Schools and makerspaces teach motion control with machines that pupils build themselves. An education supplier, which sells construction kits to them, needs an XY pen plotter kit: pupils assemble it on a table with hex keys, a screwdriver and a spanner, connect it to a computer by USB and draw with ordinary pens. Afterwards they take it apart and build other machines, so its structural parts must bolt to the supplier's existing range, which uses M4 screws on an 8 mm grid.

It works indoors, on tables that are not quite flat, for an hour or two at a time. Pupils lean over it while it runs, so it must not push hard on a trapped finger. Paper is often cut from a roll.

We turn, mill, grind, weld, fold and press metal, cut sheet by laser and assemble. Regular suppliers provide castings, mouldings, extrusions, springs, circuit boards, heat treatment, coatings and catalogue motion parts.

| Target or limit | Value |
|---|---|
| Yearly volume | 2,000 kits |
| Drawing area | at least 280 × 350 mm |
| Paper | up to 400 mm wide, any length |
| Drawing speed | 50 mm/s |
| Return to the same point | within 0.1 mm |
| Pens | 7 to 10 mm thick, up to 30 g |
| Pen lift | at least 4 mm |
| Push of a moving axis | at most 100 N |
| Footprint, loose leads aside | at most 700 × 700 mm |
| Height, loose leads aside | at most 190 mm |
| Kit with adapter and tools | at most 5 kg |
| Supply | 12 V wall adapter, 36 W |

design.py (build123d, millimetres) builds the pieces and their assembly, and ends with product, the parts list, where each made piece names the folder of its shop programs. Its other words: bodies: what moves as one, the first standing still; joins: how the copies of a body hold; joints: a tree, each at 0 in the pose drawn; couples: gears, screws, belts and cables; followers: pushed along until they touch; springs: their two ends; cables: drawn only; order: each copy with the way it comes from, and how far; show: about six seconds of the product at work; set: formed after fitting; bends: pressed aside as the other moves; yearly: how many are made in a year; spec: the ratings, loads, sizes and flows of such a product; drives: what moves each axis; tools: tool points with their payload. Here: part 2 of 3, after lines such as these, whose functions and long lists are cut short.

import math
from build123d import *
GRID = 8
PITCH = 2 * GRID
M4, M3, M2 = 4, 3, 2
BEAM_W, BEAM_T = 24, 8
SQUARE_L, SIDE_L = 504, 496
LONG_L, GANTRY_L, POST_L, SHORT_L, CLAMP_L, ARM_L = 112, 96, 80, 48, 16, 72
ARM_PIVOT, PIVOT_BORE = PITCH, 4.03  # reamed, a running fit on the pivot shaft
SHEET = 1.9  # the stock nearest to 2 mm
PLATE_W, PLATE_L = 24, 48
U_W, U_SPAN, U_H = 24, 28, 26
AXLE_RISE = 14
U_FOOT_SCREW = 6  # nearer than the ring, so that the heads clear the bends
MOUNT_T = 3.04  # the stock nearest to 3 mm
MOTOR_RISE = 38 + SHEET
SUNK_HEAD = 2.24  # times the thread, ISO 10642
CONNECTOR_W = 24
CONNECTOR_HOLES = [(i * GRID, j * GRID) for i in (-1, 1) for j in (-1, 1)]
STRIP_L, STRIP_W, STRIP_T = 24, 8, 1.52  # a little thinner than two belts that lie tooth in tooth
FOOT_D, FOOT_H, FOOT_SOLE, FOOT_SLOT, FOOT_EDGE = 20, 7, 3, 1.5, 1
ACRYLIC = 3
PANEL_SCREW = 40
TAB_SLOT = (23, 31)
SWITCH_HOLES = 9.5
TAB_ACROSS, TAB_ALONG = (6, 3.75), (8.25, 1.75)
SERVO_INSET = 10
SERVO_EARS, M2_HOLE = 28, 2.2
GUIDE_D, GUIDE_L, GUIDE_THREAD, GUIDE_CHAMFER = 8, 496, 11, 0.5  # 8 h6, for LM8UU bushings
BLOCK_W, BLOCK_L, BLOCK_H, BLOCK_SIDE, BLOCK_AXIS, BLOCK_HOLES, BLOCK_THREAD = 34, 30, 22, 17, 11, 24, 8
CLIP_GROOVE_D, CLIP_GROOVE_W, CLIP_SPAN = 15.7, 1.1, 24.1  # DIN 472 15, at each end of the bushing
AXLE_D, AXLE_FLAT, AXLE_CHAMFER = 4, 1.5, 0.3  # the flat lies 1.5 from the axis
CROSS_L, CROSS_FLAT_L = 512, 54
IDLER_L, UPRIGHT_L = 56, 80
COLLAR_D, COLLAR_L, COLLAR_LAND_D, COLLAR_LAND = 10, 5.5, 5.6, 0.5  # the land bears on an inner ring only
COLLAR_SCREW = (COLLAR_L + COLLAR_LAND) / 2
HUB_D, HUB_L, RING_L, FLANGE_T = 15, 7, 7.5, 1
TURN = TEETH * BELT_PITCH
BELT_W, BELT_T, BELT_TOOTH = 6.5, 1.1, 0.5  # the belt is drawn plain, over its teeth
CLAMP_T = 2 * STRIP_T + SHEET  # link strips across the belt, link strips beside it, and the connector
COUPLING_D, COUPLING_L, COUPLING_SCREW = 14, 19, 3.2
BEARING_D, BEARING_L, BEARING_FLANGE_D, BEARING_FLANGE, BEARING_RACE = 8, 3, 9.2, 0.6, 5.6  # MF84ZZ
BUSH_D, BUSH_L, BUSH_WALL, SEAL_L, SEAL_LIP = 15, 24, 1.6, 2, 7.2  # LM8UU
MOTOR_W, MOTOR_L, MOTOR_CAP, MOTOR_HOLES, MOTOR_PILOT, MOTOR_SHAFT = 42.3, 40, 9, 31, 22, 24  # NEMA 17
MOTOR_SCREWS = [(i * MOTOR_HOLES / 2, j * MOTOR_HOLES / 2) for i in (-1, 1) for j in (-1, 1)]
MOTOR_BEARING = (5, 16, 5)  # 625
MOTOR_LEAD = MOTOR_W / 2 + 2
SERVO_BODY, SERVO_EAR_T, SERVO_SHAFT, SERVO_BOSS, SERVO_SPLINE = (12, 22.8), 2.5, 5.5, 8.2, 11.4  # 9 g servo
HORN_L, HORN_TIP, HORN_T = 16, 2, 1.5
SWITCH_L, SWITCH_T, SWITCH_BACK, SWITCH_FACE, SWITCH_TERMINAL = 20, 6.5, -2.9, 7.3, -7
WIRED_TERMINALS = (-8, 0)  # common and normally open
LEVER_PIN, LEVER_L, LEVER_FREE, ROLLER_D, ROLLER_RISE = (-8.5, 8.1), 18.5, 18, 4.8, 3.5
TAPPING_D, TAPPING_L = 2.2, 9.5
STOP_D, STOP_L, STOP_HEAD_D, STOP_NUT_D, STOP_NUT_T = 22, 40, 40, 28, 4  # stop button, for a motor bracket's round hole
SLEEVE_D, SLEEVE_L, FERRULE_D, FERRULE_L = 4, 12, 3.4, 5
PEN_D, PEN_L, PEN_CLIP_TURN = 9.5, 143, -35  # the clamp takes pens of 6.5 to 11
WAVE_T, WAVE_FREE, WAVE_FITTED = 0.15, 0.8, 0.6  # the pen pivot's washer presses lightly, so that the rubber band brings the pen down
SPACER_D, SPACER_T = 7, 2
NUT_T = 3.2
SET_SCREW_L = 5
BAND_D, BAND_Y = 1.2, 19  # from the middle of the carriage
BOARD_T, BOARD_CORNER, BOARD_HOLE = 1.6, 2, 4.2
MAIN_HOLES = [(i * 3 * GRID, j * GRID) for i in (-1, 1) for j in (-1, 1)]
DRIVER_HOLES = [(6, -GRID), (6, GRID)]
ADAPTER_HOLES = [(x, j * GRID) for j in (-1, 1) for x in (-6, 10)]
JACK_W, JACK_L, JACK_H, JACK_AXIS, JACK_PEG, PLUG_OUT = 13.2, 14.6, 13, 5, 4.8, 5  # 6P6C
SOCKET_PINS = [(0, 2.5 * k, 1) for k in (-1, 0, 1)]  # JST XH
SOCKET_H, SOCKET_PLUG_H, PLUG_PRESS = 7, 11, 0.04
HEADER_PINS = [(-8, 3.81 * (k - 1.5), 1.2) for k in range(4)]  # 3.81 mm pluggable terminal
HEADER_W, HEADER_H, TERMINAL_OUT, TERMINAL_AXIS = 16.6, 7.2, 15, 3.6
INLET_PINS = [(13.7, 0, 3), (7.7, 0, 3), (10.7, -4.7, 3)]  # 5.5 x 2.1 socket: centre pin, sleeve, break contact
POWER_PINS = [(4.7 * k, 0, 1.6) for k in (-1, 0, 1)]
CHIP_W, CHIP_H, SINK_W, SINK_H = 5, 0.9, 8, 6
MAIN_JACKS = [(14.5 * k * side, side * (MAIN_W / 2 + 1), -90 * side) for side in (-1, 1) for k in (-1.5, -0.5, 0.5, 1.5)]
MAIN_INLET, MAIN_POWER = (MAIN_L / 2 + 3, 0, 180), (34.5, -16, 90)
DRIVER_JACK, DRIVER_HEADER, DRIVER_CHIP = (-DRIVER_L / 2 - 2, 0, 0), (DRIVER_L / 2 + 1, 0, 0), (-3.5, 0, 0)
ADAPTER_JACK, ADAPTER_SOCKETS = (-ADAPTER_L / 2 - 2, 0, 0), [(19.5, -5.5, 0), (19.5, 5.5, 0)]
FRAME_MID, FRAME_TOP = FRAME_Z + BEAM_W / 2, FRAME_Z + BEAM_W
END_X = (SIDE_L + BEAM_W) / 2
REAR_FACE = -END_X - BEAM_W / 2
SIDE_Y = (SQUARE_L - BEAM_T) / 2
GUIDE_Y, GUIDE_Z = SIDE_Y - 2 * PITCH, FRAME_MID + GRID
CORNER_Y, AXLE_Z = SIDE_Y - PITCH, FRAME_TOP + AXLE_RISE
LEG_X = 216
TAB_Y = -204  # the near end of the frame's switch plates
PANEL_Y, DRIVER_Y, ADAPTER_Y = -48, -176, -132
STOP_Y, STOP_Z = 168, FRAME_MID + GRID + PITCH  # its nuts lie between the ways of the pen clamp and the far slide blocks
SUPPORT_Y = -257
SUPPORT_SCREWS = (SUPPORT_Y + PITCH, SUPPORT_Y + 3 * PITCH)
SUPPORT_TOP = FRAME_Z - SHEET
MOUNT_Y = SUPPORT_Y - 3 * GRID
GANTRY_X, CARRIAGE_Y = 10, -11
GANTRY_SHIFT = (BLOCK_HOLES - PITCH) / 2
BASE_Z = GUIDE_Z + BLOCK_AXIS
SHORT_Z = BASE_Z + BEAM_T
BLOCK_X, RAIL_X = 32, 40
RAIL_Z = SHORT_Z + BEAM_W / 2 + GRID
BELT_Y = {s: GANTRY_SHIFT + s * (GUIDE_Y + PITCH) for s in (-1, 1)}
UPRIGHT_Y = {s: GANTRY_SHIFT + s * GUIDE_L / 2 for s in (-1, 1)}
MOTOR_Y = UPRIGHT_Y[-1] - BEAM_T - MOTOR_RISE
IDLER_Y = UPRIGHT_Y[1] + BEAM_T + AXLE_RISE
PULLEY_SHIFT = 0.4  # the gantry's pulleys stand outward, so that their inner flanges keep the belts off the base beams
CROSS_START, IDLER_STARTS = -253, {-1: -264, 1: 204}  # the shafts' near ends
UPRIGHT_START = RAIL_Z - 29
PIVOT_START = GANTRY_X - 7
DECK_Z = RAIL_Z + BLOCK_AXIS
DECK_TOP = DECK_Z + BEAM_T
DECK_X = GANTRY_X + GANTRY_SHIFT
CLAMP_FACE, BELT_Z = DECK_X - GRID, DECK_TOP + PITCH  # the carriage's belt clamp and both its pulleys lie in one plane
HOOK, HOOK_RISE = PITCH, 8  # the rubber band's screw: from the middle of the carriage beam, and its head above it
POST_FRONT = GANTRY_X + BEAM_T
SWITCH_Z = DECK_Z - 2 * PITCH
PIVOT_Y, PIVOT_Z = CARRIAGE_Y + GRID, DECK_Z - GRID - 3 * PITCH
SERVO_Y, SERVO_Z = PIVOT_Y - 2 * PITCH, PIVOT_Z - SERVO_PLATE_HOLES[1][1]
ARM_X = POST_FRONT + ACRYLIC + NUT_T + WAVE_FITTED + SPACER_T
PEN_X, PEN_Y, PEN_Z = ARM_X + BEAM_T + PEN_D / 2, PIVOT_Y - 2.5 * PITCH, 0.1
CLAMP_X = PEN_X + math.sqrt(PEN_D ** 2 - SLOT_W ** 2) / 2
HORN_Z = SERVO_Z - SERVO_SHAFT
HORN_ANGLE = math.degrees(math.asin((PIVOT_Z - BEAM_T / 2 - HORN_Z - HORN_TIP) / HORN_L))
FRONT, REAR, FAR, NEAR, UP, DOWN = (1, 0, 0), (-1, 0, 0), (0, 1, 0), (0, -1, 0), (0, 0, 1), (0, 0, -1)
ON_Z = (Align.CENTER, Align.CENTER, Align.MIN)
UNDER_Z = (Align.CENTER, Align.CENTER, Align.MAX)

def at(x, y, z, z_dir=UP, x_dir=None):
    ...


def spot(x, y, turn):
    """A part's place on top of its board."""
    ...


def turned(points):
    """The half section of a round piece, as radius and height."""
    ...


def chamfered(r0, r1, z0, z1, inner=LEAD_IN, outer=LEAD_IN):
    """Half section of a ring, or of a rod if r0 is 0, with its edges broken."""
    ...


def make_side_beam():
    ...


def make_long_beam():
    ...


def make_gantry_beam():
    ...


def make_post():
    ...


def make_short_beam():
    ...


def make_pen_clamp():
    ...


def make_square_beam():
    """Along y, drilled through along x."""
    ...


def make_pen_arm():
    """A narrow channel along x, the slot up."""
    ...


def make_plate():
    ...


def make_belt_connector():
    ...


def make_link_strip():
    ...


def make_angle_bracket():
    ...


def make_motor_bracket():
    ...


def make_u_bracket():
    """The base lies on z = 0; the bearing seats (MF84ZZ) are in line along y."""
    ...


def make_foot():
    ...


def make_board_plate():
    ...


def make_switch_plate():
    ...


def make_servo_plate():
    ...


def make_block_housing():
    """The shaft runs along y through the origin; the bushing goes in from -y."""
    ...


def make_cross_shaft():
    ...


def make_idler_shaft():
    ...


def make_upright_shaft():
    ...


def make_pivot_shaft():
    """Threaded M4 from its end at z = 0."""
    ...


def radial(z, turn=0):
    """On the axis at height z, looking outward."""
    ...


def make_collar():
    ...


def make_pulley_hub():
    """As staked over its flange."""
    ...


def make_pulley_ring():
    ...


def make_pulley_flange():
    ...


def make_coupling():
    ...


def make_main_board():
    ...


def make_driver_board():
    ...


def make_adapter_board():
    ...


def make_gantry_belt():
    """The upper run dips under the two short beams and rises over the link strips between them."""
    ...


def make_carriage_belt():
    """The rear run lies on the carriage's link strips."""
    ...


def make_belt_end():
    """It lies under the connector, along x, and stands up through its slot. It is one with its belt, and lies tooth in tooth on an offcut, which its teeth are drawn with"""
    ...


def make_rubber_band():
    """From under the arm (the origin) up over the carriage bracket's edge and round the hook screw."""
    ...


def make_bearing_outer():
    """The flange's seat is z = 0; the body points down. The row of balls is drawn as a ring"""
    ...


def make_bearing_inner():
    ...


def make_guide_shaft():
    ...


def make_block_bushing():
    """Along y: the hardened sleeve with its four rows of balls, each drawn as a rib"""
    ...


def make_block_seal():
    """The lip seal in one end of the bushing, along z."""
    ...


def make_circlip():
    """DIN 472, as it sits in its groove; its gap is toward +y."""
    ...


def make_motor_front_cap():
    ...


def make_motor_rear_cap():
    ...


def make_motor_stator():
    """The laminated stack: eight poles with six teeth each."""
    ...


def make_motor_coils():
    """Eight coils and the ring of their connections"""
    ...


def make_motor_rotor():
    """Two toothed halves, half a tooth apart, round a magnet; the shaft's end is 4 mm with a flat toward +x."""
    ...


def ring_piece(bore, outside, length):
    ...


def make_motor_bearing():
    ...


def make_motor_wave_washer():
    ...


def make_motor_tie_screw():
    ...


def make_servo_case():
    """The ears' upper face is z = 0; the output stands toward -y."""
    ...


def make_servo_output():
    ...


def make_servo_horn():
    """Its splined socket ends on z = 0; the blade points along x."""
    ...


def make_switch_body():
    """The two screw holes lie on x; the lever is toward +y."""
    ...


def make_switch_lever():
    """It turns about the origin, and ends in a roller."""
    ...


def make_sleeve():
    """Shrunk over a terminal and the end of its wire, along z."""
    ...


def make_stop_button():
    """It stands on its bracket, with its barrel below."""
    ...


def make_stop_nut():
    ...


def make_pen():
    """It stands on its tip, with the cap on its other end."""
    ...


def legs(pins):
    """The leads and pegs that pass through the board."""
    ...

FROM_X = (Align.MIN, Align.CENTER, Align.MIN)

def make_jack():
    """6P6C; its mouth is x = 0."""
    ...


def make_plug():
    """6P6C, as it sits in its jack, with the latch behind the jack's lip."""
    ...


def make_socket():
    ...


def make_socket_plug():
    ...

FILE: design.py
def make_header():
    """Its mouth is x = 0, toward +x."""
    with BuildPart() as header:
        with Locations((-9.2, 0)):
            Box(9.2, HEADER_W, HEADER_H, align=FROM_X)
        with Locations((-6.5, 0, 0.9)):
            Box(6.5, HEADER_W - 1.6, HEADER_H - 1.8, align=FROM_X, mode=Mode.SUBTRACT)
        add(legs(HEADER_PINS))
    return header.part


def make_terminal_plug():
    with BuildPart() as plug:
        with Locations((-6.5, 0, 0.9)):
            Box(6.5, HEADER_W - 1.6 + PLUG_PRESS, HEADER_H - 1.8, align=FROM_X)
        with BuildSketch(Plane.XZ):
            Polygon((0, 0), (TERMINAL_OUT, 0), (TERMINAL_OUT, 8), (TERMINAL_OUT - 1.5, 8), (TERMINAL_OUT - 1.5, 11), (TERMINAL_OUT - 7, 11), (TERMINAL_OUT - 7, HEADER_H), (0, HEADER_H), align=None)
        extrude(amount=HEADER_W / 2 - 0.3, both=True)
        with Locations(*[(TERMINAL_OUT - 4.2, y, 11) for _, y, _ in HEADER_PINS]):
            Cylinder(1.4, 2, align=UNDER_Z, mode=Mode.SUBTRACT)
        with Locations(*[(TERMINAL_OUT, y, TERMINAL_AXIS) for _, y, _ in HEADER_PINS]):
            Box(4, 2.6, 3, mode=Mode.SUBTRACT)
    return plug.part


def make_ferrule():
    """Its collar stands on z = 0; of its pin, only the part in the terminal's mouth is drawn"""
    with BuildPart() as ferrule:
        revolve(turned([(0.75, -2), (1.32, -2), (1.32, 0), (FERRULE_D / 2, 0.6), (FERRULE_D / 2, FERRULE_L), (1.3, FERRULE_L), (0.75, 1)]), Axis.Z)
    return ferrule.part


def make_inlet():
    """Its mouth is x = 0."""
    with BuildPart() as inlet:
        Box(14.4, 9, 11, align=FROM_X)
        with Locations(at(0, 0, 6.5, FRONT)):
            Cylinder(3, 10, align=ON_Z, mode=Mode.SUBTRACT)
        with Locations(at(2, 0, 6.5, FRONT)):
            Cylinder(1, 9, align=ON_Z)
        add(legs(INLET_PINS))
    return inlet.part


def make_power_switch():
    with BuildPart() as switch:
        Box(12.7, 6.6, 6.4, align=ON_Z)
        with Locations((1.2, 0)):
            Box(3.8, 3.8, 11.4, align=ON_Z)
        add(legs(POWER_PINS))
    return switch.part


def make_driver_chip():
    with BuildPart() as chip:
        Box(CHIP_W, CHIP_W, CHIP_H, align=ON_Z)
    return chip.part


def make_heat_sink():
    with BuildPart() as sink:
        Box(SINK_W, SINK_W, SINK_H, align=ON_Z)
        with Locations((0, 0, 1.5)), GridLocations(0, 2.4, 1, 3):
            Box(SINK_W, 1.6, SINK_H, align=ON_Z, mode=Mode.SUBTRACT)
    return sink.part


# ================================================================ bought: fasteners
def button_screw(length):
    """ISO 7380, M4."""
    d, head, high, key = M4, 7.6, 2.2, 2.5
    with BuildPart() as screw:
        with BuildSketch(Plane.XZ):
            with BuildLine():
                Polyline((0.4 * d, high), (0, high), (0, -length), (0.39 * d, -length), (d / 2, 0.12 * d - length), (d / 2, 0), (head / 2, 0), (head / 2, 0.15 * high))
                RadiusArc((head / 2, 0.15 * high), (0.4 * d, high), -head * 0.6)
            make_face()
        revolve(axis=Axis.Z)
        with BuildSketch(Plane.XY.offset(high)):
            RegularPolygon(key / 2, 6, major_radius=False)
        extrude(amount=-0.6 * high, mode=Mode.SUBTRACT)
    return screw.part


def sunk_screw(d, length, key):
    """ISO 10642; the head's top is z = 0."""
    r, head, point = d / 2, SUNK_HEAD * d / 2, 0.1 * d
    with BuildPart() as screw:
        revolve(turned([(0, 0), (0, -length), (r - point, -length), (r, point - length), (r, r - head), (head, 0)]), Axis.Z)
        with BuildSketch():
            RegularPolygon(key / 2, 6, major_radius=False)
        extrude(amount=-0.4 * d, mode=Mode.SUBTRACT)
    return screw.part


def pan_screw(d, length, head, high, point=(0.3, 0.3)):
    """point: the chamfer at its tip, across and along."""
    with BuildPart() as screw:
        revolve(turned([(0, -length), (d / 2 - point[0], -length), (d / 2, point[1] - length), (d / 2, 0), (head / 2, 0), (head / 2, 0.5 * high), (0.3 * head, high), (0, high)]), Axis.Z)
        with Locations((0, 0, high)), PolarLocations(0, 2, angular_range=180):
            Box(0.5 * head, 0.12 * head, high, mode=Mode.SUBTRACT)
    return screw.part


def make_tapping_screw():
    return pan_screw(TAPPING_D, TAPPING_L, 4.2, 1.8, (0.9, 1.8))


def make_set_screw():
    with BuildPart() as screw:
        revolve(chamfered(0, M3 / 2, -SET_SCREW_L, 0, outer=0.35), Axis.Z)
        with BuildSketch():
            RegularPolygon(0.75, 6, major_radius=False)
        extrude(amount=-2, mode=Mode.SUBTRACT)
    return screw.part


def hex_nut(d, flats, high):
    """ISO 4032, its corners on x."""
    with BuildPart() as nut:
        with BuildSketch():
            RegularPolygon(flats / 2, 6, major_radius=False)
            Circle(d / 2, mode=Mode.SUBTRACT)
        extrude(amount=high)
    return nut.part


def make_spacer():
    return ring_piece(4.2, SPACER_D, SPACER_T)


def make_wave_washer():
    """One bow, drawn at its free height; its ends stand on z = 0."""
    with BuildPart() as washer:
        with BuildSketch(Plane.XZ):
            with BuildLine():
                for z in (0, WAVE_T):
                    SagittaArc((-SPACER_D / 2, z), (SPACER_D / 2, z), WAVE_FREE - WAVE_T)
                for x in (-SPACER_D / 2, SPACER_D / 2):
                    Line((x, 0), (x, WAVE_T))
            make_face()
        extrude(amount=SPACER_D / 2, both=True)
        Cylinder(SPACER_D / 2 - 0.05, WAVE_FREE + 1, align=ON_Z, mode=Mode.INTERSECT)
        Hole(4.3 / 2)
    return washer.part


def push_rivet(grip):
    """Nylon; its split shank closes to a round 4 mm in the hole, and the barbs spring out behind the last one."""
    barb = 2.5
    with BuildPart() as rivet:
        revolve(turned([(0, -grip - 3), (1.5, -grip - 3), (barb, -grip - 0.7), (barb, -grip - 0.2), (2, -grip), (2, 0), (3.5, 0), (3.5, 0.8), (2.6, 1.5), (0, 1.5)]), Axis.Z)
        with Locations((0, 0, -1)):
            Box(1.2, 6, grip + 3, align=UNDER_Z, mode=Mode.SUBTRACT)
        with BuildSketch(Plane.XY.offset(-grip)):
            Circle(2 * barb)
            SlotOverall(2 * barb + 0.1, 4, mode=Mode.SUBTRACT)
        extrude(amount=-3, mode=Mode.SUBTRACT)
    return rivet.part


# ================================================================ where the copies go
PLACES = {}


def place(piece, *locations):
    """Notes the places of further copies of a piece, and gives their names."""
    known = PLACES.setdefault(piece, [])
    known += locations
    return [f"{piece}-{n + 1}" for n in range(len(known) - len(locations), len(known))]


def where(copy):
    piece, _, number = copy.rpartition("-")
    return PLACES[piece][int(number) - 1]


def point(location, x=0, y=0, z=0):
    return list((location * Pos(x, y, z)).position)


def way(location, x=0, y=0, z=1):
    return list(Vector(point(location, x, y, z)) - location.position)


BODIES = {name: [] for name in ("frame", "gantry", "carriage", "pen arm", "servo horn", "cross shaft", "near idler", "far idler", "carriage pulley", "carriage idler")}
JOINS, LEVERS = [], []


def put(body, copies, coming, travel=30):
    """One step of the assembly: the copies, which belong to that body, come from that side."""
    BODIES.setdefault(body, []).extend(copies)
    return [{"put": list(copies), "from": list(coming), "travel": travel}]


def group(name, steps, coming, travel=40):
    return [{"group": name, "steps": steps}, {"put": ["@" + name], "from": list(coming), "travel": travel}]


def drive_in(body, piece, locations, travel=35):
    """Screws, nuts or rivets that go in side by side along their axes."""
    return put(body, place(piece, *locations), way(locations[0]), travel)


def screws(body, length, *locations):
    return drive_in(body, f"Screw M4x{length}", locations, length + 4)


def bolts(body, length, grip, *locations, nuts_from=None, nut_travel=7):
    """M4 screws with their nuts; nuts that have no room behind them are slid in first."""
    seats = [p * Pos(0, 0, -grip) * Rot(180, 0, 0) for p in locations]
    if nuts_from:
        return put(body, place("Nut M4", *seats), nuts_from, 20) + screws(body, length, *locations)
    return screws(body, length, *locations) + drive_in(body, "Nut M4", seats, nut_travel)


def set_screws(body, owner, z, turns):
    """The first bears on the shaft's flat, the second on its round side."""
    return [step for turn in turns for step in drive_in(body, "Set screw", [owner * radial(z, turn) * Pos(0, 0, SET_SCREW_L + (AXLE_D / 2 if turn else AXLE_FLAT))], 8)]


def pulley(body, name, location, coming, travel=40):
    hub, ring, flange = place("Pulley hub", location), place("Pulley ring", location * Pos(0, 0, HUB_L)), place("Pulley flange", location * Pos(0, 0, HUB_L + RING_L))
    JOINS.extend([[*ring, *hub, "press"], [*hub, *flange, "stake"]])
    return group(name, [step for copies in (flange, ring, hub) for step in put(body, copies, way(location, z=-1), 12)], coming, travel)


def bearings(body, turning, bracket):
    """Two flanged bearings pressed into a U bracket from outside; the shaft slips through them, and collars locate it at the inner rings."""
    steps = []
    for side in (-1, 1):
        seat = where(bracket) * at(0, side * U_SPAN / 2, AXLE_RISE, (0, side, 0))
        outer, inner = place("Bearing outer", seat), place("Bearing inner", seat)
        BODIES[turning] += inner
        JOINS.append([*outer, bracket, "press"])
        steps += put(body, outer, way(seat), 6)
        steps[-1]["put"] += inner
    return steps


def collar(body, location, travel=20):
    """Its land faces the bearing."""
    return put(body, place("Collar", location), way(location), travel) + set_screws(body, location, COLLAR_SCREW, (0,))


def slide_block(body, location, coming):
    """The bushing is pressed into its housing against one circlip, and a second shuts it in."""
    ends = lambda span: [location * at(0, s * span / 2, 0, (0, s, 0), (-s, 0, 0)) for s in (-1, 1)]
    housing, bushing, clips = place("Block housing", location), place("Block bushing", location), place("Circlip", *ends(CLIP_SPAN))
    JOINS.extend([[*bushing, *housing, "press"], *[[clip, *housing, "snap"] for clip in clips]])
    steps = put(body, housing, UP) + put(body, clips[1:], way(location, 0, 1, 0), 5)
    steps += put(body, bushing + place("Block seal", *ends(BUSH_L - 2 * SEAL_L)), way(location, 0, -1, 0))
    return group(housing[0].lower(), steps + put(body, clips[:1], way(location, 0, -1, 0), 5), coming, 30)


def motor(body, turning, bracket, leads_turn, flat_turn):
    """A stepper motor inside its bracket, with four countersunk screws."""
    face = where(bracket) * at(MOTOR_RISE, 0, MOUNT_T, DOWN, FRONT)
    case = face * Rot(0, 0, leads_turn)
    parts = [copy for piece in ("Motor front cap", "Motor stator", "Motor coils", "Motor rear cap") for copy in place(piece, case)]
    parts += place("Motor bearing", case * Pos(0, 0, -MOTOR_BEARING[2]), case * Pos(0, 0, 2 - MOTOR_L))
    parts += place("Motor wave washer", case * Pos(0, 0, 1.5 - MOTOR_L))
    parts += place("Motor tie screw", *[case * at(x, y, 2.5 - MOTOR_L, DOWN) for x, y in MOTOR_SCREWS])
    rotor = place("Motor rotor", face * Rot(0, 0, flat_turn))
    BODIES[turning] += rotor
    steps = put(body, parts, way(face, z=-1), 28)
    steps[0]["put"] += rotor
    return steps + drive_in(body, "Countersunk screw M3x8", [face * Pos(x, y, MOUNT_T) for x, y in MOTOR_SCREWS], 10)


def limit_switch(body, name, plate, location, side, striker, coming, bolted=True):
    """A microswitch, screwed to its plate before that is fitted; side: the way along the switch's z in which it stands on the plate."""
    pin = location * Pos(*LEVER_PIN)
    case, lever = place("Switch body", location), place("Switch lever", pin * Rot(0, 0, LEVER_FREE))
    BODIES[name] = lever
    LEVERS.append({"name": name, "on": body, "at": point(pin), "axis": way(pin, z=-1), "lever": lever[0], "striker": striker})
    steps = put(body, plate, UP) + put(body, case, way(location, z=side), 15)
    steps[1]["put"] += lever
    seats = [location * at(k * SWITCH_HOLES / 2, 0, side * SWITCH_T / 2, (0, 0, side), FRONT) for k in (-1, 1)]
    if bolted:
        steps += drive_in(body, "Screw M2x12", [seat * at(0, 0, -SWITCH_T - ACRYLIC, DOWN) for seat in seats], 14) + drive_in(body, "Nut M2", seats, 5)
    else:
        steps += drive_in(body, "Tapping screw", seats, 12)
    return group(name, steps, coming)


def sleeves(body, number):
    """On a switch's common and normally open terminals."""
    switch = f"Switch body-{number}"
    steps = drive_in(body, "Sleeve", [where(switch) * at(x, SWITCH_BACK, 0, NEAR, UP) for x in WIRED_TERMINALS], 5)
    JOINS.extend([copy, switch, "press"] for copy in steps[0]["put"])
    return steps


def solder(body, board_copy, piece, spots):
    copies = place(piece, *[where(board_copy) * spot(*s) for s in spots])
    JOINS.extend([copy, board_copy, "solder"] for copy in copies)
    return put(body, copies, way(where(board_copy)), 8)


def adapter(body, name, location, coming, travel=20):
    pcb = place("Adapter board", location)
    return group(name, put(body, pcb, UP) + solder(body, *pcb, "Jack", [ADAPTER_JACK]) + solder(body, *pcb, "Socket", ADAPTER_SOCKETS), coming, travel)


def driver(name, location):
    pcb = place("Driver board", location)
    steps = put("frame", pcb, UP) + solder("frame", *pcb, "Driver chip", [DRIVER_CHIP]) + solder("frame", *pcb, "Jack", [DRIVER_JACK]) + solder("frame", *pcb, "Header", [DRIVER_HEADER])
    sink = place("Heat sink", location * spot(*DRIVER_CHIP) * Pos(0, 0, CHIP_H))
    JOINS.append([*sink, steps[1]["put"][0], "glue"])
    return group(name, steps + put("frame", sink, way(location), 10), way(location), 20)


def spacers(body, location, holes):
    """Under a board's holes."""
    return drive_in(body, "Spacer", [location * Pos(x, y, -SPACER_T) for x, y in holes], 8)


def rivets(body, piece, locations, last):
    steps = drive_in(body, piece, locations, 11)
    JOINS.extend([copy, last, "snap"] for copy in steps[0]["put"])
    return steps


def plug_in(body, piece, socket, coming, join):
    plug = place(piece, where(socket))
    JOINS.append([*plug, socket, join])
    return put(body, plug, way(where(socket), *coming), 11)


def belt_clamp(body, location, belt, side):
    """A belt between two link strips and a connector. Two more strips beside it take the screws' force, so that these are drawn tight
    and squeeze the belt by a set amount. location: under the strips, x along the belt; side: the way along y from which they come."""
    path = [way(location, z=2), way(location, 0, 2 * CONNECTOR_W * side, 0)]
    strips = place("Link strip", *[location * at(k * GRID, 0, 0, UP, FAR) for k in (-1, 1)])
    packers = place("Link strip", *[location * Pos(0, k * GRID, STRIP_T) for k in (-1, 1)])
    connector = place("Belt connector", location * Pos(0, 0, CLAMP_T - SHEET))
    ends = place("Belt end", *[location * Rot(0, 0, turn) * Pos(0, 0, STRIP_T + BELT_T - BELT_TOOTH) for turn in (0, 180)])
    BODIES[body] += strips + packers + connector + ends
    # The open belt is led round both pulleys, and its ends are pulled taut through the slot before the screws are drawn
    return [{"put": strips, "path": path}, {"put": packers, "path": path}, {"put": belt, "in_place": "wound"}, {"put": connector, "path": path},
            *[{"put": [end], "in_place": "threaded"} for end in ends]]


# ---------------------------------------------------------------- carriage with the pen lift
def carriage_steps():
    x, y, body = GANTRY_X, CARRIAGE_Y, "carriage"
    steps = put(body, place("Post", at(POST_FRONT, y, DECK_Z - POST_L / 2, REAR, UP)), UP)
    reach = GRID + TAB_SLOT[1]  # each switch bottoms before the pen clamp meets a gantry block
    for number, side, name, striker in ((1, -1, "near switch", "Gantry beam-1"), (2, 1, "far switch", "Gantry beam-3")):
        plate = at(x - ACRYLIC / 2, y + side * reach, SWITCH_Z, (-side, 0, 0), (0, -side, 0))
        switch = at(x - ACRYLIC - SWITCH_T / 2, y + side * (reach - TAB_ACROSS[0]), SWITCH_Z + TAB_ACROSS[1], (side, 0, 0), DOWN)
        steps += limit_switch(body, name, place("Switch plate", plate), switch, -side, striker, REAR) + sleeves(body, number)
        steps += bolts(body, 16, BEAM_T + ACRYLIC, *[at(POST_FRONT, y + side * GRID, SWITCH_Z + k * GRID, FRONT, UP) for k in (-1, 1)])
    face = POST_FRONT + ACRYLIC
    steps += put(body, place("Servo plate", at(POST_FRONT, SERVO_Y - SERVO_INSET, SERVO_Z, FRONT, FAR)), FRONT)
    steps += bolts(body, 16, BEAM_T + ACRYLIC, *[at(face, y + k * GRID, PIVOT_Z - PITCH, FRONT, UP) for k in (-1, 1)])
    servo = at(POST_FRONT, SERVO_Y, SERVO_Z, FRONT, FAR)
    output = place("Servo output", servo * Pos(0, -SERVO_SHAFT))
    BODIES["servo horn"] += output
    steps += put(body, place("Servo case", servo), REAR, 16)
    steps[-1]["put"] += output
    ears = [SERVO_Z + k * SERVO_EARS / 2 for k in (-1, 1)]
    steps += drive_in(body, "Screw M2x8", [at(POST_FRONT - SERVO_EAR_T, SERVO_Y, z, REAR) for z in ears], 12)
    steps += drive_in(body, "Nut M2", [at(face, SERVO_Y, z, FRONT, FAR) for z in ears], 8)
    horn = at(POST_FRONT + SERVO_SPLINE, SERVO_Y, HORN_Z, FRONT, FAR) * Rot(0, 0, 180 - HORN_ANGLE)
    steps += drive_in("servo horn", "Servo horn", [horn], 8) + drive_in("servo horn", "Screw M2x5", [horn * Pos(0, 0, HORN_T)], 8)
    JOINS.append(["Servo horn-1", *output, "press"])  # pushed on a spline, which is drawn plain
    # The front nut is run on from the threaded end before the shaft goes in
    pivot = put(body, place("Pivot shaft", at(PIVOT_START, PIVOT_Y, PIVOT_Z, FRONT)), FRONT)
    pivot += put(body, place("Nut M4", at(face, PIVOT_Y, PIVOT_Z, FRONT, UP)), REAR, 23)
    steps += group("pivot", pivot, FRONT, 22) + drive_in(body, "Nut M4", [at(x, PIVOT_Y, PIVOT_Z, REAR, UP)], 9)
    # The washer, squeezed between nut and spacer, presses the arm against the collar, so that it cannot rock on its shaft
    steps += drive_in(body, "Wave washer", [at(face + NUT_T - (WAVE_FREE - WAVE_FITTED) / 2, PIVOT_Y, PIVOT_Z, FRONT, UP)], 20)
    steps += drive_in(body, "Spacer", [at(ARM_X - SPACER_T, PIVOT_Y, PIVOT_Z, FRONT)], 20)
    steps += put("pen arm", place("Pen arm", at(ARM_X + BEAM_T / 2, PIVOT_Y - ARM_PIVOT, PIVOT_Z, UP, FAR)), FRONT, 18)
    keeper = at(ARM_X + BEAM_T + COLLAR_L, PIVOT_Y, PIVOT_Z, REAR, DOWN)  # its broad face guides the arm
    steps += put(body, place("Collar", keeper), FRONT, 10) + set_screws(body, keeper * Rot(0, 0, -90), COLLAR_SCREW, (90,))
    steps += put("pen arm", place("Pen", Location((PEN_X, PEN_Y, PEN_Z), (0, 0, PEN_CLIP_TURN))), FRONT)
    steps += put("pen arm", place("Pen clamp", at(CLAMP_X + BEAM_T, PEN_Y, PIVOT_Z, REAR, UP)), FRONT)
    steps += screws("pen arm", 25, *[at(CLAMP_X + BEAM_T, PEN_Y + k * GRID, PIVOT_Z, FRONT) for k in (-1, 1)])
    steps += put(body, place("Long beam", at(DECK_X, y, DECK_Z, UP, FRONT)), UP)
    steps += put(body, place("Angle bracket", at(CLAMP_FACE, y, DECK_TOP, UP, FRONT)), UP)
    steps += screws(body, 16, *[at(DECK_X, y + k * GRID, DECK_TOP + SHEET) for k in (-1, 1)])
    for side in (-1, 1):
        steps += slide_block(body, at(x + side * RAIL_X, y, RAIL_Z, UP, FRONT), FAR)
        steps += screws(body, 14, *[at(x + side * RAIL_X + BLOCK_HOLES / 2, y + k * GRID, DECK_TOP) for k in (-1, 1)])
    # The rubber band's screw stands proud, locked by a nut
    steps += drive_in(body, "Nut M4", [at(DECK_X + HOOK, y, DECK_TOP + SHEET, UP, FRONT)], 7) + screws(body, 16, at(DECK_X + HOOK, y, DECK_TOP + HOOK_RISE))
    band = place("Rubber band", Pos(ARM_X + BEAM_T / 2, y + BAND_Y, PIVOT_Z - BEAM_T / 2))
    BODIES[body] += band
    steps += [{"put": band, "in_place": "wound"}]
    # The two adapter boards on the bracket at the rear end, each held at all four holes; the lower one shares the bracket's screws
    tail, roof = DECK_X - LONG_L / 2, DECK_Z + BEAM_T / 2 + 3 * GRID
    middle = y - (ADAPTER_HOLES[0][0] + ADAPTER_HOLES[1][0]) / 2
    upper, lower = at(tail - PITCH, middle, roof + SPACER_T, UP, FAR), at(tail - SHEET - SPACER_T, middle, roof - PITCH, REAR, FAR)
    boards = put(body, place("Angle bracket", at(tail, y, roof, DOWN, REAR)), REAR)
    boards += spacers(body, upper, ADAPTER_HOLES) + adapter(body, "servo adapter", upper, UP)
    boards += rivets(body, "Short rivet", [upper * at(u, v, -SPACER_T - SHEET, DOWN) for u, v in ADAPTER_HOLES], "Adapter board-1")
    boards += spacers(body, lower, ADAPTER_HOLES) + adapter(body, "carriage switch adapter", lower, REAR, 30)
    boards += rivets(body, "Short rivet", [lower * at(u, v, -SPACER_T - SHEET, DOWN) for u, v in ADAPTER_HOLES[:2]], "Adapter board-2")
    return steps + group("carriage boards", boards, REAR) + screws(body, 12, *[lower * Pos(u, v, BOARD_T) for u, v in ADAPTER_HOLES[2:]])


# ---------------------------------------------------------------- gantry
def gantry_end_steps(side):
    """A base beam on two slide blocks, two short beams across it, and the upright beam that holds the shafts."""
    x, body, out = GANTRY_X, "gantry", (0, side, 0)
    inner = UPRIGHT_Y[side]
    steps = put(body, place("Gantry beam", at(x, side * GUIDE_Y + GANTRY_SHIFT, BASE_Z, UP, FRONT)), UP)
    for k in (-1, 1):
        steps += slide_block(body, at(x + k * BLOCK_X, side * GUIDE_Y, GUIDE_Z, UP, FAR), DOWN)
        steps += put(body, place("Short beam", at(x + k * BLOCK_X, inner - side * SHORT_L / 2, SHORT_Z, UP, out)), UP)
    columns = [x + k * BLOCK_X + j * GRID for k in (-1, 1) for j in (-1, 1)]
    steps += screws(body, 22, *[at(u, side * GUIDE_Y + BLOCK_HOLES / 2, SHORT_Z + BEAM_T) for u in columns])
    steps += put(body, place("Gantry beam", at(x, inner, SHORT_Z + BEAM_W / 2, out, FRONT)), out)
    face = inner + side * BEAM_T
    steps += screws(body, 14, *[at(u, face, RAIL_Z - PITCH, out) for u in columns])
    if side < 0:
        steps += put(body, place("Motor bracket", at(x, face, RAIL_Z + PITCH, DOWN, NEAR)), out)
        return steps + bolts(body, 16, MOUNT_T + BEAM_T, *[at(x + k * GRID, inner, RAIL_Z, FAR, FRONT) for k in (-1, 1)])
    steps += put(body, place("U bracket", at(x, face, RAIL_Z, FAR, FRONT)), out)
    return steps + bolts(body, 14, SHEET + BEAM_T, *[at(x + k * GRID, face + SHEET, RAIL_Z, out, FRONT) for k in (-1, 1)])


def gantry_steps():
    x, body = GANTRY_X, "gantry"
    carriage = group("carriage", carriage_steps(), FAR, 300)
    steps = gantry_end_steps(-1)
    steps += put(body, place("Guide shaft", *[at(x + k * RAIL_X, UPRIGHT_Y[-1], RAIL_Z, FAR) for k in (-1, 1)]), FAR)
    steps += screws(body, 16, *[at(x + k * RAIL_X, UPRIGHT_Y[-1] - BEAM_T, RAIL_Z, NEAR) for k in (-1, 1)])
    steps += carriage + group("far gantry end", gantry_end_steps(1), FAR, 60)
    steps += screws(body, 16, *[at(x + k * RAIL_X, UPRIGHT_Y[1] + BEAM_T, RAIL_Z, FAR) for k in (-1, 1)])
    hub_z = BELT_Z - HUB_L - RING_L / 2
    steps += motor(body, "carriage pulley", "Motor bracket-1", 90, 90)
    driving = at(x, MOTOR_Y, hub_z, UP, FRONT)
    steps += pulley("carriage pulley", "carriage pulley", driving, UP, 20) + set_screws("carriage pulley", driving, HUB_L / 2, (0, 90))
    turning, idling = "carriage idler", at(x, IDLER_Y, hub_z, UP, FRONT)
    steps += bearings(body, turning, "U bracket-1")
    steps += put(turning, place("Upright shaft", at(x, IDLER_Y, UPRIGHT_START, UP, FRONT)), UP, 50)
    for side in (-1, 1):
        steps += collar(turning, at(x, IDLER_Y, RAIL_Z + side * (U_SPAN / 2 + BEARING_FLANGE), (0, 0, side), FRONT), 40)
    return steps + pulley(turning, "carriage idler pulley", idling, UP, 32) + set_screws(turning, idling, HUB_L / 2, (0, 90))


# ---------------------------------------------------------------- frame, gantry drive and belts
def frame_steps():
    body = "frame"
    gantry = group("gantry", gantry_steps(), FRONT, 300)
    corner_screws = lambda end: [at(end * (END_X + BEAM_W / 2), s * y, z, (end, 0, 0)) for s in (-1, 1) for y, z in ((SIDE_Y, FRAME_MID - GRID), (SIDE_Y, GUIDE_Z), (GUIDE_Y, GUIDE_Z))]
    steps = put(body, place("Square beam", Pos(-END_X, 0, FRAME_MID)), UP)
    steps += put(body, place("Side beam", *[at(0, s * (SIDE_Y - BEAM_T / 2), FRAME_MID, (0, s, 0), FRONT) for s in (-1, 1)]), FRONT)
    steps += put(body, place("Guide shaft", *[at(-GUIDE_L / 2, s * GUIDE_Y, GUIDE_Z, FRONT) for s in (-1, 1)]), FRONT)
    steps += screws(body, 30, *corner_screws(-1)) + gantry
    steps += put(body, place("Square beam", Pos(END_X, 0, FRAME_MID)), FRONT) + screws(body, 30, *corner_screws(1))
    for side in (-1, 1):
        out, face = (0, side, 0), side * SQUARE_L / 2
        for x in (-LEG_X, LEG_X):
            leg, foot = place("Plate", at(x, face, FOOT_SOLE + PLATE_L / 2, out, UP)), place("Foot", Pos(x, face + side * SHEET / 2, 0))
            JOINS.append([*foot, *leg, "clamp"])
            steps += group(f"leg {leg[0][-1]}", put(body, leg, out) + put(body, foot, DOWN, 8), out)
        steps += bolts(body, 14, SHEET + BEAM_T, *[at(x + k * GRID, face + side * SHEET, FRAME_MID - GRID, out, UP) for x in (-LEG_X, LEG_X) for k in (-1, 1)])
    return steps


def drive_steps():
    body, steps, reach = "frame", [], U_SPAN / 2 + BEARING_FLANGE
    hub = {s: BELT_Y[s] + s * PULLEY_SHIFT - HUB_L - RING_L / 2 for s in (-1, 1)}
    corners = [(-1, -1, "cross shaft"), (-1, 1, "cross shaft"), (1, -1, "near idler"), (1, 1, "far idler")]
    for end, side, turning in corners:
        bracket = place("U bracket", Pos(end * END_X, side * CORNER_Y, FRAME_TOP))
        steps += put(body, bracket, UP) + screws(body, 14, *[at(end * END_X, side * CORNER_Y + k * U_FOOT_SCREW, FRAME_TOP + SHEET) for k in (-1, 1)])
        steps += bearings(body, turning, *bracket)
        steps += pulley(turning, f"{turning} pulley {side}", at(end * END_X, hub[side], AXLE_Z, FAR, UP), UP)
    # One hand feeds the cross shaft in, and the other holds pulley, collar, collar and pulley before its tip in turn; they are listed first
    turning, inner = "cross shaft", [at(-END_X, s * (CORNER_Y - reach), AXLE_Z, (0, -s, 0), UP) for s in (-1, 1)]
    coupling = at(-END_X, -CORNER_Y - reach - 0.6 - COUPLING_L, AXLE_Z, FAR, UP)
    steps += put(turning, place("Collar", *inner), UP)
    steps += put(turning, place("Cross shaft", at(-END_X, CROSS_START, AXLE_Z, FAR, UP)), FAR, CROSS_L)
    steps += [step for p in inner for step in set_screws(turning, p, COLLAR_SCREW, (0,))] + collar(turning, at(-END_X, CORNER_Y + reach, AXLE_Z, FAR, UP))
    for side, turning in ((-1, "near idler"), (1, "far idler")):
        inside, outside = [at(END_X, side * (CORNER_Y + k * reach), AXLE_Z, (0, side * k, 0), UP) for k in (-1, 1)]
        steps += put(turning, place("Collar", inside), UP) + put(turning, place("Idler shaft", at(END_X, IDLER_STARTS[side], AXLE_Z, FAR, UP)), (0, side, 0), IDLER_L)
        steps += set_screws(turning, inside, COLLAR_SCREW, (0,)) + collar(turning, outside)
    for end, side, turning in corners:
        steps += set_screws(turning, at(end * END_X, hub[side], AXLE_Z, FAR, UP), HUB_L / 2, (0, 90))
    steps += put("cross shaft", place("Coupling", coupling), NEAR, 12)
    # Support beam, bracket and motor slide on as one, and hang under the rear beam on a plate as a shim
    x = -END_X - GRID
    unit = put(body, place("Long beam", at(x, SUPPORT_Y, SUPPORT_TOP - BEAM_T, UP, NEAR)), UP)
    unit += put(body, place("Motor bracket", at(-END_X, MOUNT_Y, SUPPORT_TOP, NEAR, UP)), UP)
    unit += bolts(body, 16, MOUNT_T + BEAM_T, *[at(x + k * GRID, MOUNT_Y - 3 * GRID, SUPPORT_TOP + MOUNT_T, UP, FRONT) for k in (-1, 1)])
    unit += motor(body, "cross shaft", "Motor bracket-2", -90, 0)
    unit += put(body, place("Plate", at(x, SUPPORT_SCREWS[0] + PLATE_L / 2 - GRID / 2, SUPPORT_TOP, UP, FAR)), UP)
    steps += group("gantry motor", unit, NEAR, 70) + screws(body, 20, *[at(-END_X, y, SUPPORT_TOP - BEAM_T, DOWN) for y in SUPPORT_SCREWS])
    for z in (COUPLING_SCREW, COUPLING_L - COUPLING_SCREW):
        steps += set_screws("cross shaft", coupling, z, (0, 90))
    return steps

def belt_steps():
    steps = []
    for side in (-1, 1):
        belt = place("Gantry belt", at(0, BELT_Y[side], AXLE_Z, NEAR, FRONT))
        steps += belt_clamp("gantry", Pos(GANTRY_X, BELT_Y[side], SHORT_Z), belt, -side)
        for row, length, under in ((-side, 20, BEAM_T), (side, 10, 0)):
            heads = [Pos(GANTRY_X + k * GRID, BELT_Y[side] + row * GRID, SHORT_Z + CLAMP_T) for k in (-1, 1)]
            steps += bolts("gantry", length, CLAMP_T + under, *heads, nuts_from=(0, row, 0))
    belt = place("Carriage belt", at(GANTRY_X, (IDLER_Y + MOTOR_Y) / 2, BELT_Z, UP, FAR))
    BODIES["gantry"] += belt
    steps += belt_clamp("carriage", at(CLAMP_FACE, CARRIAGE_Y, BELT_Z, REAR, FAR), belt, -1)
    return steps + bolts("carriage", 14, SHEET + CLAMP_T, *[at(CLAMP_FACE + SHEET, CARRIAGE_Y + u, BELT_Z + v, FRONT, FAR) for u, v in CONNECTOR_HOLES], nut_travel=30)


# ---------------------------------------------------------------- switches, boards and plugs on the frame
def electric_steps():
    """Each plate lies flat on its beam, with a screw at each end of its middle slot; the rear switch's screws pass under the cross shaft."""
    body, steps = "frame", []
    for end, name, piece in ((-1, "rear switch", "Switch plate"), (1, "front switch", "Clear switch plate")):
        plate = at(end * END_X, TAB_Y, FRAME_TOP + ACRYLIC / 2, (0, 0, -end), FAR)
        switch = at(end * (END_X + TAB_ALONG[1]), TAB_Y + TAB_ALONG[0], FRAME_TOP + ACRYLIC + SWITCH_T / 2, (0, 0, -end), NEAR)
        steps += limit_switch(body, name, place(piece, plate), switch, -end, "Gantry beam-1", UP, bolted=False)
        steps += screws(body, 12, *[at(end * END_X, TAB_Y + u, FRAME_TOP + ACRYLIC) for u in TAB_SLOT])
    return steps + sleeves(body, 4)  # the rear switch's wires turn straight up before the driver board


def board_steps():
    body, behind = "frame", REAR_FACE - SPACER_T
    steps = put(body, place("Board plate", at(REAR_FACE, PANEL_Y, FRAME_MID, REAR, FAR)), REAR)
    steps += screws(body, 14, *[at(REAR_FACE - ACRYLIC, PANEL_Y + k * PANEL_SCREW, FRAME_MID, REAR) for k in (-1, 1)])
    main = at(behind - ACRYLIC, PANEL_Y, FRAME_MID, REAR, UP)
    pcb = place("Main board", main)
    fitted = put(body, pcb, UP) + solder(body, *pcb, "Jack", MAIN_JACKS) + solder(body, *pcb, "Power inlet", [MAIN_INLET]) + solder(body, *pcb, "Power switch", [MAIN_POWER])
    steps += spacers(body, main, MAIN_HOLES) + group("main board", fitted, REAR)
    steps += rivets(body, "Long rivet", [main * Pos(x, y, BOARD_T) for x, y in MAIN_HOLES], "Board plate-1")
    standing = at(behind, DRIVER_Y, FRAME_MID - DRIVER_HOLES[0][0], REAR, UP)
    hanging = at(-END_X - DRIVER_HOLES[0][0], SUPPORT_Y - GRID, SUPPORT_TOP - BEAM_T - SPACER_T, DOWN, FRONT)
    third = at(behind, ADAPTER_Y, FRAME_MID + GRID, REAR, NEAR)
    steps += spacers(body, standing, DRIVER_HOLES) + driver("gantry driver", standing) + screws(body, 14, *[standing * Pos(x, y, BOARD_T) for x, y in DRIVER_HOLES])
    steps += spacers(body, hanging, DRIVER_HOLES) + driver("carriage driver", hanging)
    steps += bolts(body, 16, BOARD_T + SPACER_T + BEAM_T, *[hanging * at(x, y, -SPACER_T - BEAM_T, DOWN) for x, y in DRIVER_HOLES])
    steps += spacers(body, third, ADAPTER_HOLES[:2]) + adapter(body, "gantry switch adapter", third, REAR)
    return steps + screws(body, 14, *[third * Pos(x, y, BOARD_T) for x, y in ADAPTER_HOLES[:2]])


def plug_steps():
    steps = []
    for number in (1, 2, 3, 5, 6, 8, 9, 11, 12, 13):
        steps += plug_in("carriage" if number < 3 else "frame", "Plug", f"Jack-{number}", (-1, 0, 0), "snap")
    for number in range(2, 7):
        steps += plug_in("carriage" if number < 5 else "frame", "Socket plug", f"Socket-{number}", (0, 0, 1), "press")
    for number in (1, 2):
        steps += plug_in("frame", "Terminal plug", f"Header-{number}", (1, 0, 0), "press")
        ferrules = place("Ferrule", *[where(f"Header-{number}") * at(TERMINAL_OUT, y, TERMINAL_AXIS, FRONT) for _, y, _ in HEADER_PINS])
        BODIES["frame"] += ferrules
        steps[-1]["put"] += ferrules
    return steps


# ---------------------------------------------------------------- stop button
def stop_steps():
    """A motor bracket on the front beam holds the button in its round hole."""
    body, face = "frame", END_X + BEAM_W / 2
    bracket = place("Motor bracket", at(face, STOP_Y, STOP_Z, DOWN, FRONT))
    button = place("Stop button", at(face + MOTOR_RISE, STOP_Y, STOP_Z))
    nut = place("Stop nut", at(face + MOTOR_RISE, STOP_Y, STOP_Z - MOUNT_T, DOWN))
    JOINS.extend([[*button, *bracket, "glue"], [*nut, *bracket, "glue"]])
    steps = group("stop unit", put(body, bracket, UP) + put(body, button, UP, STOP_L + 5) + put(body, nut, DOWN, STOP_L), FRONT)
    return steps + bolts(body, 35, MOUNT_T + BEAM_W, *[at(face + MOUNT_T, STOP_Y + k * PITCH, STOP_Z - PITCH, FRONT, FAR) for k in (-1, 1)], nut_travel=12)


ORDER = frame_steps() + electric_steps() + drive_steps() + belt_steps() + board_steps() + plug_steps() + stop_steps()

if __name__ == "__main__":
    def copies(piece, shape):
        return [location * shape for location in PLACES[piece]]

    assembly = Compound(children=[
        *copies("Square beam", make_square_beam()),  # Square beam
        *copies("Side beam", make_side_beam()),  # Side beam
        *copies("Long beam", make_long_beam()),  # Long beam
        *copies("Gantry beam", make_gantry_beam()),  # Gantry beam
        *copies("Post", make_post()),  # Post
        *copies("Short beam", make_short_beam()),  # Short beam
        *copies("Pen clamp", make_pen_clamp()),  # Pen clamp
        *copies("Pen arm", make_pen_arm()),  # Pen arm
        *copies("Plate", make_plate()),  # Plate
        *copies("U bracket", make_u_bracket()),  # U bracket
        *copies("Angle bracket", make_angle_bracket()),  # Angle bracket
        *copies("Motor bracket", make_motor_bracket()),  # Motor bracket
        *copies("Belt connector", make_belt_connector()),  # Belt connector
        *copies("Link strip", make_link_strip()),  # Link strip
        *copies("Foot", make_foot()),  # Foot
        *copies("Board plate", make_board_plate()),  # Board plate
        *copies("Switch plate", make_switch_plate()),  # Switch plate
        *copies("Clear switch plate", make_switch_plate()),  # Clear switch plate
        *copies("Servo plate", make_servo_plate()),  # Servo plate
        *copies("Guide shaft", make_guide_shaft()),  # Guide shaft
        *copies("Cross shaft", make_cross_shaft()),  # Cross shaft
        *copies("Idler shaft", make_idler_shaft()),  # Idler shaft
        *copies("Upright shaft", make_upright_shaft()),  # Upright shaft
        *copies("Pivot shaft", make_pivot_shaft()),  # Pivot shaft
        *copies("Collar", make_collar()),  # Collar
        *copies("Pulley hub", make_pulley_hub()),  # Pulley hub
        *copies("Pulley ring", make_pulley_ring()),  # Pulley ring
        *copies("Pulley flange", make_pulley_flange()),  # Pulley flange
        *copies("Coupling", make_coupling()),  # Coupling
        *copies("Main board", make_main_board()),  # Main board
        *copies("Driver board", make_driver_board()),  # Driver board
        *copies("Adapter board", make_adapter_board()),  # Adapter board
        *copies("Gantry belt", make_gantry_belt()),  # Gantry belt
        *copies("Carriage belt", make_carriage_belt()),  # Carriage belt
        *copies("Belt end", make_belt_end()),  # Belt end
        *copies("Rubber band", make_rubber_band()),  # Rubber band
        *copies("Bearing outer", make_bearing_outer()),  # Bearing outer
        *copies("Bearing inner", make_bearing_inner()),  # Bearing inner
        *copies("Block housing", make_block_housing()),  # Block housing
        *copies("Block bushing", make_block_bushing()),  # Block bushing
        *copies("Block seal", make_block_seal()),  # Block seal
        *copies("Circlip", make_circlip()),  # Circlip
        *copies("Motor front cap", make_motor_front_cap()),  # Motor front cap
        *copies("Motor stator", make_motor_stator()),  # Motor stator
        *copies("Motor coils", make_motor_coils()),  # Motor coils
        *copies("Motor rear cap", make_motor_rear_cap()),  # Motor rear cap
        *copies("Motor rotor", make_motor_rotor()),  # Motor rotor
        *copies("Motor bearing", make_motor_bearing()),  # Motor bearing
        *copies("Motor wave washer", make_motor_wave_washer()),  # Motor wave washer
        *copies("Motor tie screw", make_motor_tie_screw()),  # Motor tie screw
        *copies("Servo case", make_servo_case()),  # Servo case
        *copies("Servo output", make_servo_output()),  # Servo output
        *copies("Servo horn", make_servo_horn()),  # Servo horn
        *copies("Switch body", make_switch_body()),  # Switch body
        *copies("Switch lever", make_switch_lever()),  # Switch lever
        *copies("Sleeve", make_sleeve()),  # Sleeve
        *copies("Stop button", make_stop_button()),  # Stop button
        *copies("Stop nut", make_stop_nut()),  # Stop nut
        *copies("Pen", make_pen()),  # Pen
        *copies("Jack", make_jack()),  # Jack
        *copies("Plug", make_plug()),  # Plug
        *copies("Socket", make_socket()),  # Socket
        *copies("Socket plug", make_socket_plug()),  # Socket plug
        *copies("Header", make_header()),  # Header
        *copies("Terminal plug", make_terminal_plug()),  # Terminal plug
        *copies("Ferrule", make_ferrule()),  # Ferrule
        *copies("Power inlet", make_inlet()),  # Power inlet
        *copies("Power switch", make_power_switch()),  # Power switch
        *copies("Driver chip", make_driver_chip()),  # Driver chip
        *copies("Heat sink", make_heat_sink()),  # Heat sink
        *copies("Screw M4x10", button_screw(10)),  # Screw M4x10
        *copies("Screw M4x12", button_screw(12)),  # Screw M4x12
        *copies("Screw M4x14", button_screw(14)),  # Screw M4x14
        *copies("Screw M4x16", button_screw(16)),  # Screw M4x16
        *copies("Screw M4x20", button_screw(20)),  # Screw M4x20
        *copies("Screw M4x22", button_screw(22)),  # Screw M4x22
        *copies("Screw M4x25", button_screw(25)),  # Screw M4x25
        *copies("Screw M4x30", button_screw(30)),  # Screw M4x30
        *copies("Screw M4x35", button_screw(35)),  # Screw M4x35
        *copies("Countersunk screw M3x8", sunk_screw(M3, 8, 2)),  # Countersunk screw M3x8
        *copies("Screw M2x12", pan_screw(M2, 12, 4, 1.6)),  # Screw M2x12
        *copies("Screw M2x8", pan_screw(M2, 8, 4, 1.6)),  # Screw M2x8
        *copies("Screw M2x5", pan_screw(M2, 5, 4, 1.6)),  # Screw M2x5
        *copies("Tapping screw", make_tapping_screw()),  # Tapping screw
        *copies("Set screw", make_set_screw()),  # Set screw
        *copies("Nut M4", hex_nut(M4, 7, NUT_T)),  # Nut M4
        *copies("Nut M2", hex_nut(M2, 4, 1.6)),  # Nut M2
        *copies("Spacer", make_spacer()),  # Spacer
        *copies("Wave washer", make_wave_washer()),  # Wave washer
        *copies("Short rivet", push_rivet(BOARD_T + SPACER_T + SHEET)),  # Short rivet
        *copies("Long rivet", push_rivet(BOARD_T + SPACER_T + ACRYLIC)),  # Long rivet
    ])

# ================================================================ the product
BLUE, BROWN = "#0a9be0 anodised aluminium", "#a67c45 plastic"
MOTOR = "NEMA 17 stepper motor 42 x 40, 1.8 deg, 1.7 A, 0.40 N m, 4 mm D shaft"
MOTOR_PLUG = "4-way 3.81 mm terminal plug 8 A, supplied on the motor's leads with insulated ferrules"
SERVO = "9 g micro servo 5 V 0.16 N m"
BUSHING = "linear ball bushing LM8UU 8 x 15 x 24, sealed"
BEARING = "flanged ball bearing MF84ZZ 4 x 8 x 3"
SWITCH = "roller lever microswitch KW11 5 A"
STOP = "latching stop button 22 mm, 40 mm head, twist release, break contact 24 V DC 3 A, latches at 40 N or less"
BELT = "MXL timing belt 6.5 wide, open, cut from 1.3 m"
GANTRY_TRAVEL = SIDE_L / 2 - GANTRY_L / 2
CARRIAGE_TRAVEL = (-153, 161)
PEN_LIFT, SERVO_TURN = 8.5, 180
PEN_UP, PEN_DOWN = {"servo horn": 44}, {"servo horn": -15}  # down, the horn stands clear and the arm rests on the pen
HOLDING = 400 * 2 * math.pi / TURN  # N at the belt


def made(folder, material, finish):
    return {"folder": folder, "material": material, "finish": finish}


def bought(name, material, finish, grams=None, **more):
    return {"bought": name, "material": material, "finish": finish, **({"grams": grams} if grams else {}), **more}


def tapped(d, pitch, points, top, depth):
    return [{"male": False, "d": d, "pitch": pitch, "from": [x, y, top], "to": [x, y, top - depth]} for x, y in points]


def hinge(name, on, location, axis, **more):
    return {"name": name, "type": "hinge", "on": on, "moves": name, "at": list(location), "axis": list(axis), **more}


def outlet(body, copy, offset, heading):
    """Where a lead leaves a copy, and the way it points there."""
    return [body, point(where(copy), *offset), way(where(copy), *heading)]


def on(body, *points):
    return [[body, list(p)] for p in points]


def led_out(end, length):
    """A lead's end, and where it leaves the sleeve or ferrule that covers so much of it."""
    return [end] + ([[end[0], list(Vector(end[1]) + Vector(end[2]) * length), end[2]]] if length else [])


def cable(d, colour, start, route, end, covered=(0, 0)):
    back = [[body, p, [-v for v in heading]] for body, p, heading in led_out(end, covered[1])[::-1]]
    return {"d": d, "finish": f"{colour} rubber", "through": [*led_out(start, covered[0]), *route, *back]}


def strands(d, colours, starts, route, ends, spread, covered=(0, 0)):
    """Wires that run side by side."""
    shift = lambda k: Vector(spread) * (k - (len(colours) - 1) / 2)
    return [cable(d, colour, starts[k], [[body, list(Vector(p) + shift(k))] for body, p in route], ends[k], covered) for k, colour in enumerate(colours)]


def module_cable(body, far_jack, route, main_jack, spread=None):
    """Flat 6P6C cable from a module to the main board; with a spread, its width is drawn as two strands"""
    ends = [[outlet(b, f"Jack-{n}", (-PLUG_OUT, y, JACK_AXIS), (-1, 0, 0)) for y in ((-FLAT_D / 2, FLAT_D / 2) if spread else (0,))] for b, n in ((body, far_jack), ("frame", main_jack))]
    return strands(FLAT_D, ["black"] * len(ends[0]), ends[0], route, ends[1], spread or (0, 0, 0))


def motor_wires(body, motor_number, driver_number, route, spread, pair=slice(0, 4)):
    starts = [outlet(body, f"Motor rear cap-{motor_number}", (MOTOR_LEAD, 1.6 * (k - 1.5), MOTOR_CAP / 2 - MOTOR_L), (1, 0, 0)) for k in range(4)]
    ends = [outlet("frame", f"Header-{driver_number}", (TERMINAL_OUT - 2, y, TERMINAL_AXIS), (1, 0, 0)) for _, y, _ in HEADER_PINS]
    return strands(WIRE_D, PHASES[pair], starts[pair], route, ends[pair], spread, (0, FERRULE_L + 2))


def socket_ends(body, number, pins):
    return [outlet(body, f"Socket-{number}", (0, SOCKET_PINS[k][1], SOCKET_PLUG_H), (0, 0, 1)) for k in pins]


def switch_wires(body, number, route, socket, spread, sleeved=True):
    """From the common and the normally open terminal to a socket's ground and signal."""
    starts = [outlet(body, f"Switch body-{number}", (x, SWITCH_TERMINAL, 0), NEAR if sleeved else UP) for x in WIRED_TERMINALS]
    covered = SLEEVE_L + SWITCH_TERMINAL - SWITCH_BACK if sleeved else 0
    return strands(THIN_D, ("black", "white"), starts, route, socket_ends(body, socket, (0, 2)), spread, (covered, 0))


def cable_tie(centre, across, wide, high):
    """An upright loop; across: the way its width lies."""
    loop = [Vector(centre) + Vector(across) * wide * math.cos(k * math.pi / 4) + Vector(UP) * high * math.sin(k * math.pi / 4) for k in range(9)]
    return {"d": THIN_D, "finish": "white plastic", "through": on("frame", *loop)}


FLAT_D, WIRE_D, THIN_D = 2.6, 1.4, 1.2
PHASES = ("black", "#1f9d6b", "#c8281e", "#2450c8")
HANK = [(-294 + 8 * math.cos(k * math.pi / 3), -221 + 1.3 * k, 98 + 0.3 * k + 8 * math.sin(k * math.pi / 3)) for k in range(4, 32)]
COIL = on("frame", (-145, -271, 14), (-173, -278, 22), (-199, -295, 22), (-194, -324, 18), (-163, -343, 8), (-120, -332, 4), (-122, -301, 5), (-146, -283, 10),
          (-170, -290, 14), (-174, -311, 12), (-148, -312, 9), (-146, -288, 16), (-172, -270, 12), (-205, -265, 22))
CABLES = [
    # The two cables to the carriage are about 0.6 m long and loop freely, with slack left at the front near corner
    *module_cable("carriage", 1, on("carriage", (-66, -70, 152), (-109, -87, 152), (-151, -79, 152), (-180, -55, 148))
                  + on("gantry", (-239, 50, 118), (-270, 115, 98), (-291, 154, 85), (-310, 164, 80), (-308, 133, 83))
                  + on("frame", (-278, 62, 86), (-279, 48, 76), (-287, 30, 56), (-284, 10, 48)), 8, (0, 0, FLAT_D)),
    *module_cable("carriage", 2, on("carriage", (-62, -58, 125), (-107, -66, 125), (-136, -72, 126), (-156, -62, 126), (-177, -37, 124))
                  + on("gantry", (-215, 19, 116), (-260, 85, 106), (-299, 139, 92), (-310, 161, 79), (-292, 143, 76), (-276, 120, 77))
                  + on("frame", (-278, 63, 72), (-282, 39, 66), (-284, 15, 63)), 9, (0, 0, FLAT_D)),
    *module_cable("frame", 13, on("frame", (-282, -96, 63), (-290, -91, 63), (-299, -94, 63), (-303, -100, 62), (-303, -122, 50), (-300, -136, 60), (-293, -127, 75), (-285, -104, 76)), 3),
    *module_cable("frame", 11, on("frame", (-281, -173, 9), (-281, -163, 5), (-283, -144, 16), (-285, -122, 42)), 5),
    *module_cable("frame", 12, on("frame", (-306, -263, 25), (-312, -253, 25), (-305, -228, 28), (-297, -180, 31), (-292, -125, 29)), 6),
    *motor_wires("frame", 2, 1, on("frame", (-292, -318, 73), (-292, -308, 62), (-292, -295, 72), (-292, -283, 90), (-293, -266, 98), (-300, -238, 103), *HANK,
                                   (-297, -172, 114), (-294, -150, 107), (-287, -147, 95), (-279, -156, 101), (-280, -168, 107)), (0.8, 1, 0.6)),
    *motor_wires("gantry", 1, 2, on("gantry", (41, -296, 73), (36, -303, 56), (12, -303, 24), (-30, -321, 3)) + on("frame", (-87, -325, 3), (-128, -296, 10)) + COIL, (0.5, 1, 1.4), slice(0, 2)),
    *motor_wires("gantry", 1, 2, on("gantry", (40, -292, 73), (36, -298, 56), (14, -297, 25), (-18, -312, 4)) + on("frame", (-62, -300, 12), (-96, -280, 14))
                 + [[body, [x + 3, y + 4, z + 3]] for body, (x, y, z) in COIL], (0.5, 1, 1.4), slice(2, 4)),
    *switch_wires("frame", 4, on("frame", (286, -193, 72), (298, -206, 66), (296, -220, 52), (267, -220, 22), (241, -240, 14), (217, -265, 10), (176, -277, 6), (124, -286, 8), (63, -275, 10),
                                 (11, -268, 25), (-29, -262, 34), (-71, -257, 49), (-145, -256, 57), (-187, -256, 62), (-225, -258, 55), (-258, -259, 48), (-278, -255, 55), (-286, -238, 77),
                                 (-290, -215, 87), (-298, -178, 88), (-302, -156, 80), (-297, -151.5, 69)), 6, (0.3, 0.6, 1.1)),
    *switch_wires("frame", 3, on("frame", (-275, -192, 83), (-286, -192, 81), (-297, -180, 69), (-301, -162, 61), (-296, -152, 57.5)), 5, (0, -1, 0.8), sleeved=False),
    *switch_wires("carriage", 1, on("carriage", (-3, -24, 88), (-25, -20, 86), (-46, -9, 89), (-55, -1, 104), (-63, 0, 112), (-70, 3, 124)), 3, (0.6, 1.1, 0.3)),
    *switch_wires("carriage", 2, on("carriage", (-3, 2, 88), (-25, 6, 86), (-46, 8, 89), (-54, 14, 103), (-63, 16, 112), (-65, 11, 116)), 4, (0.6, 1.1, 0.3)),
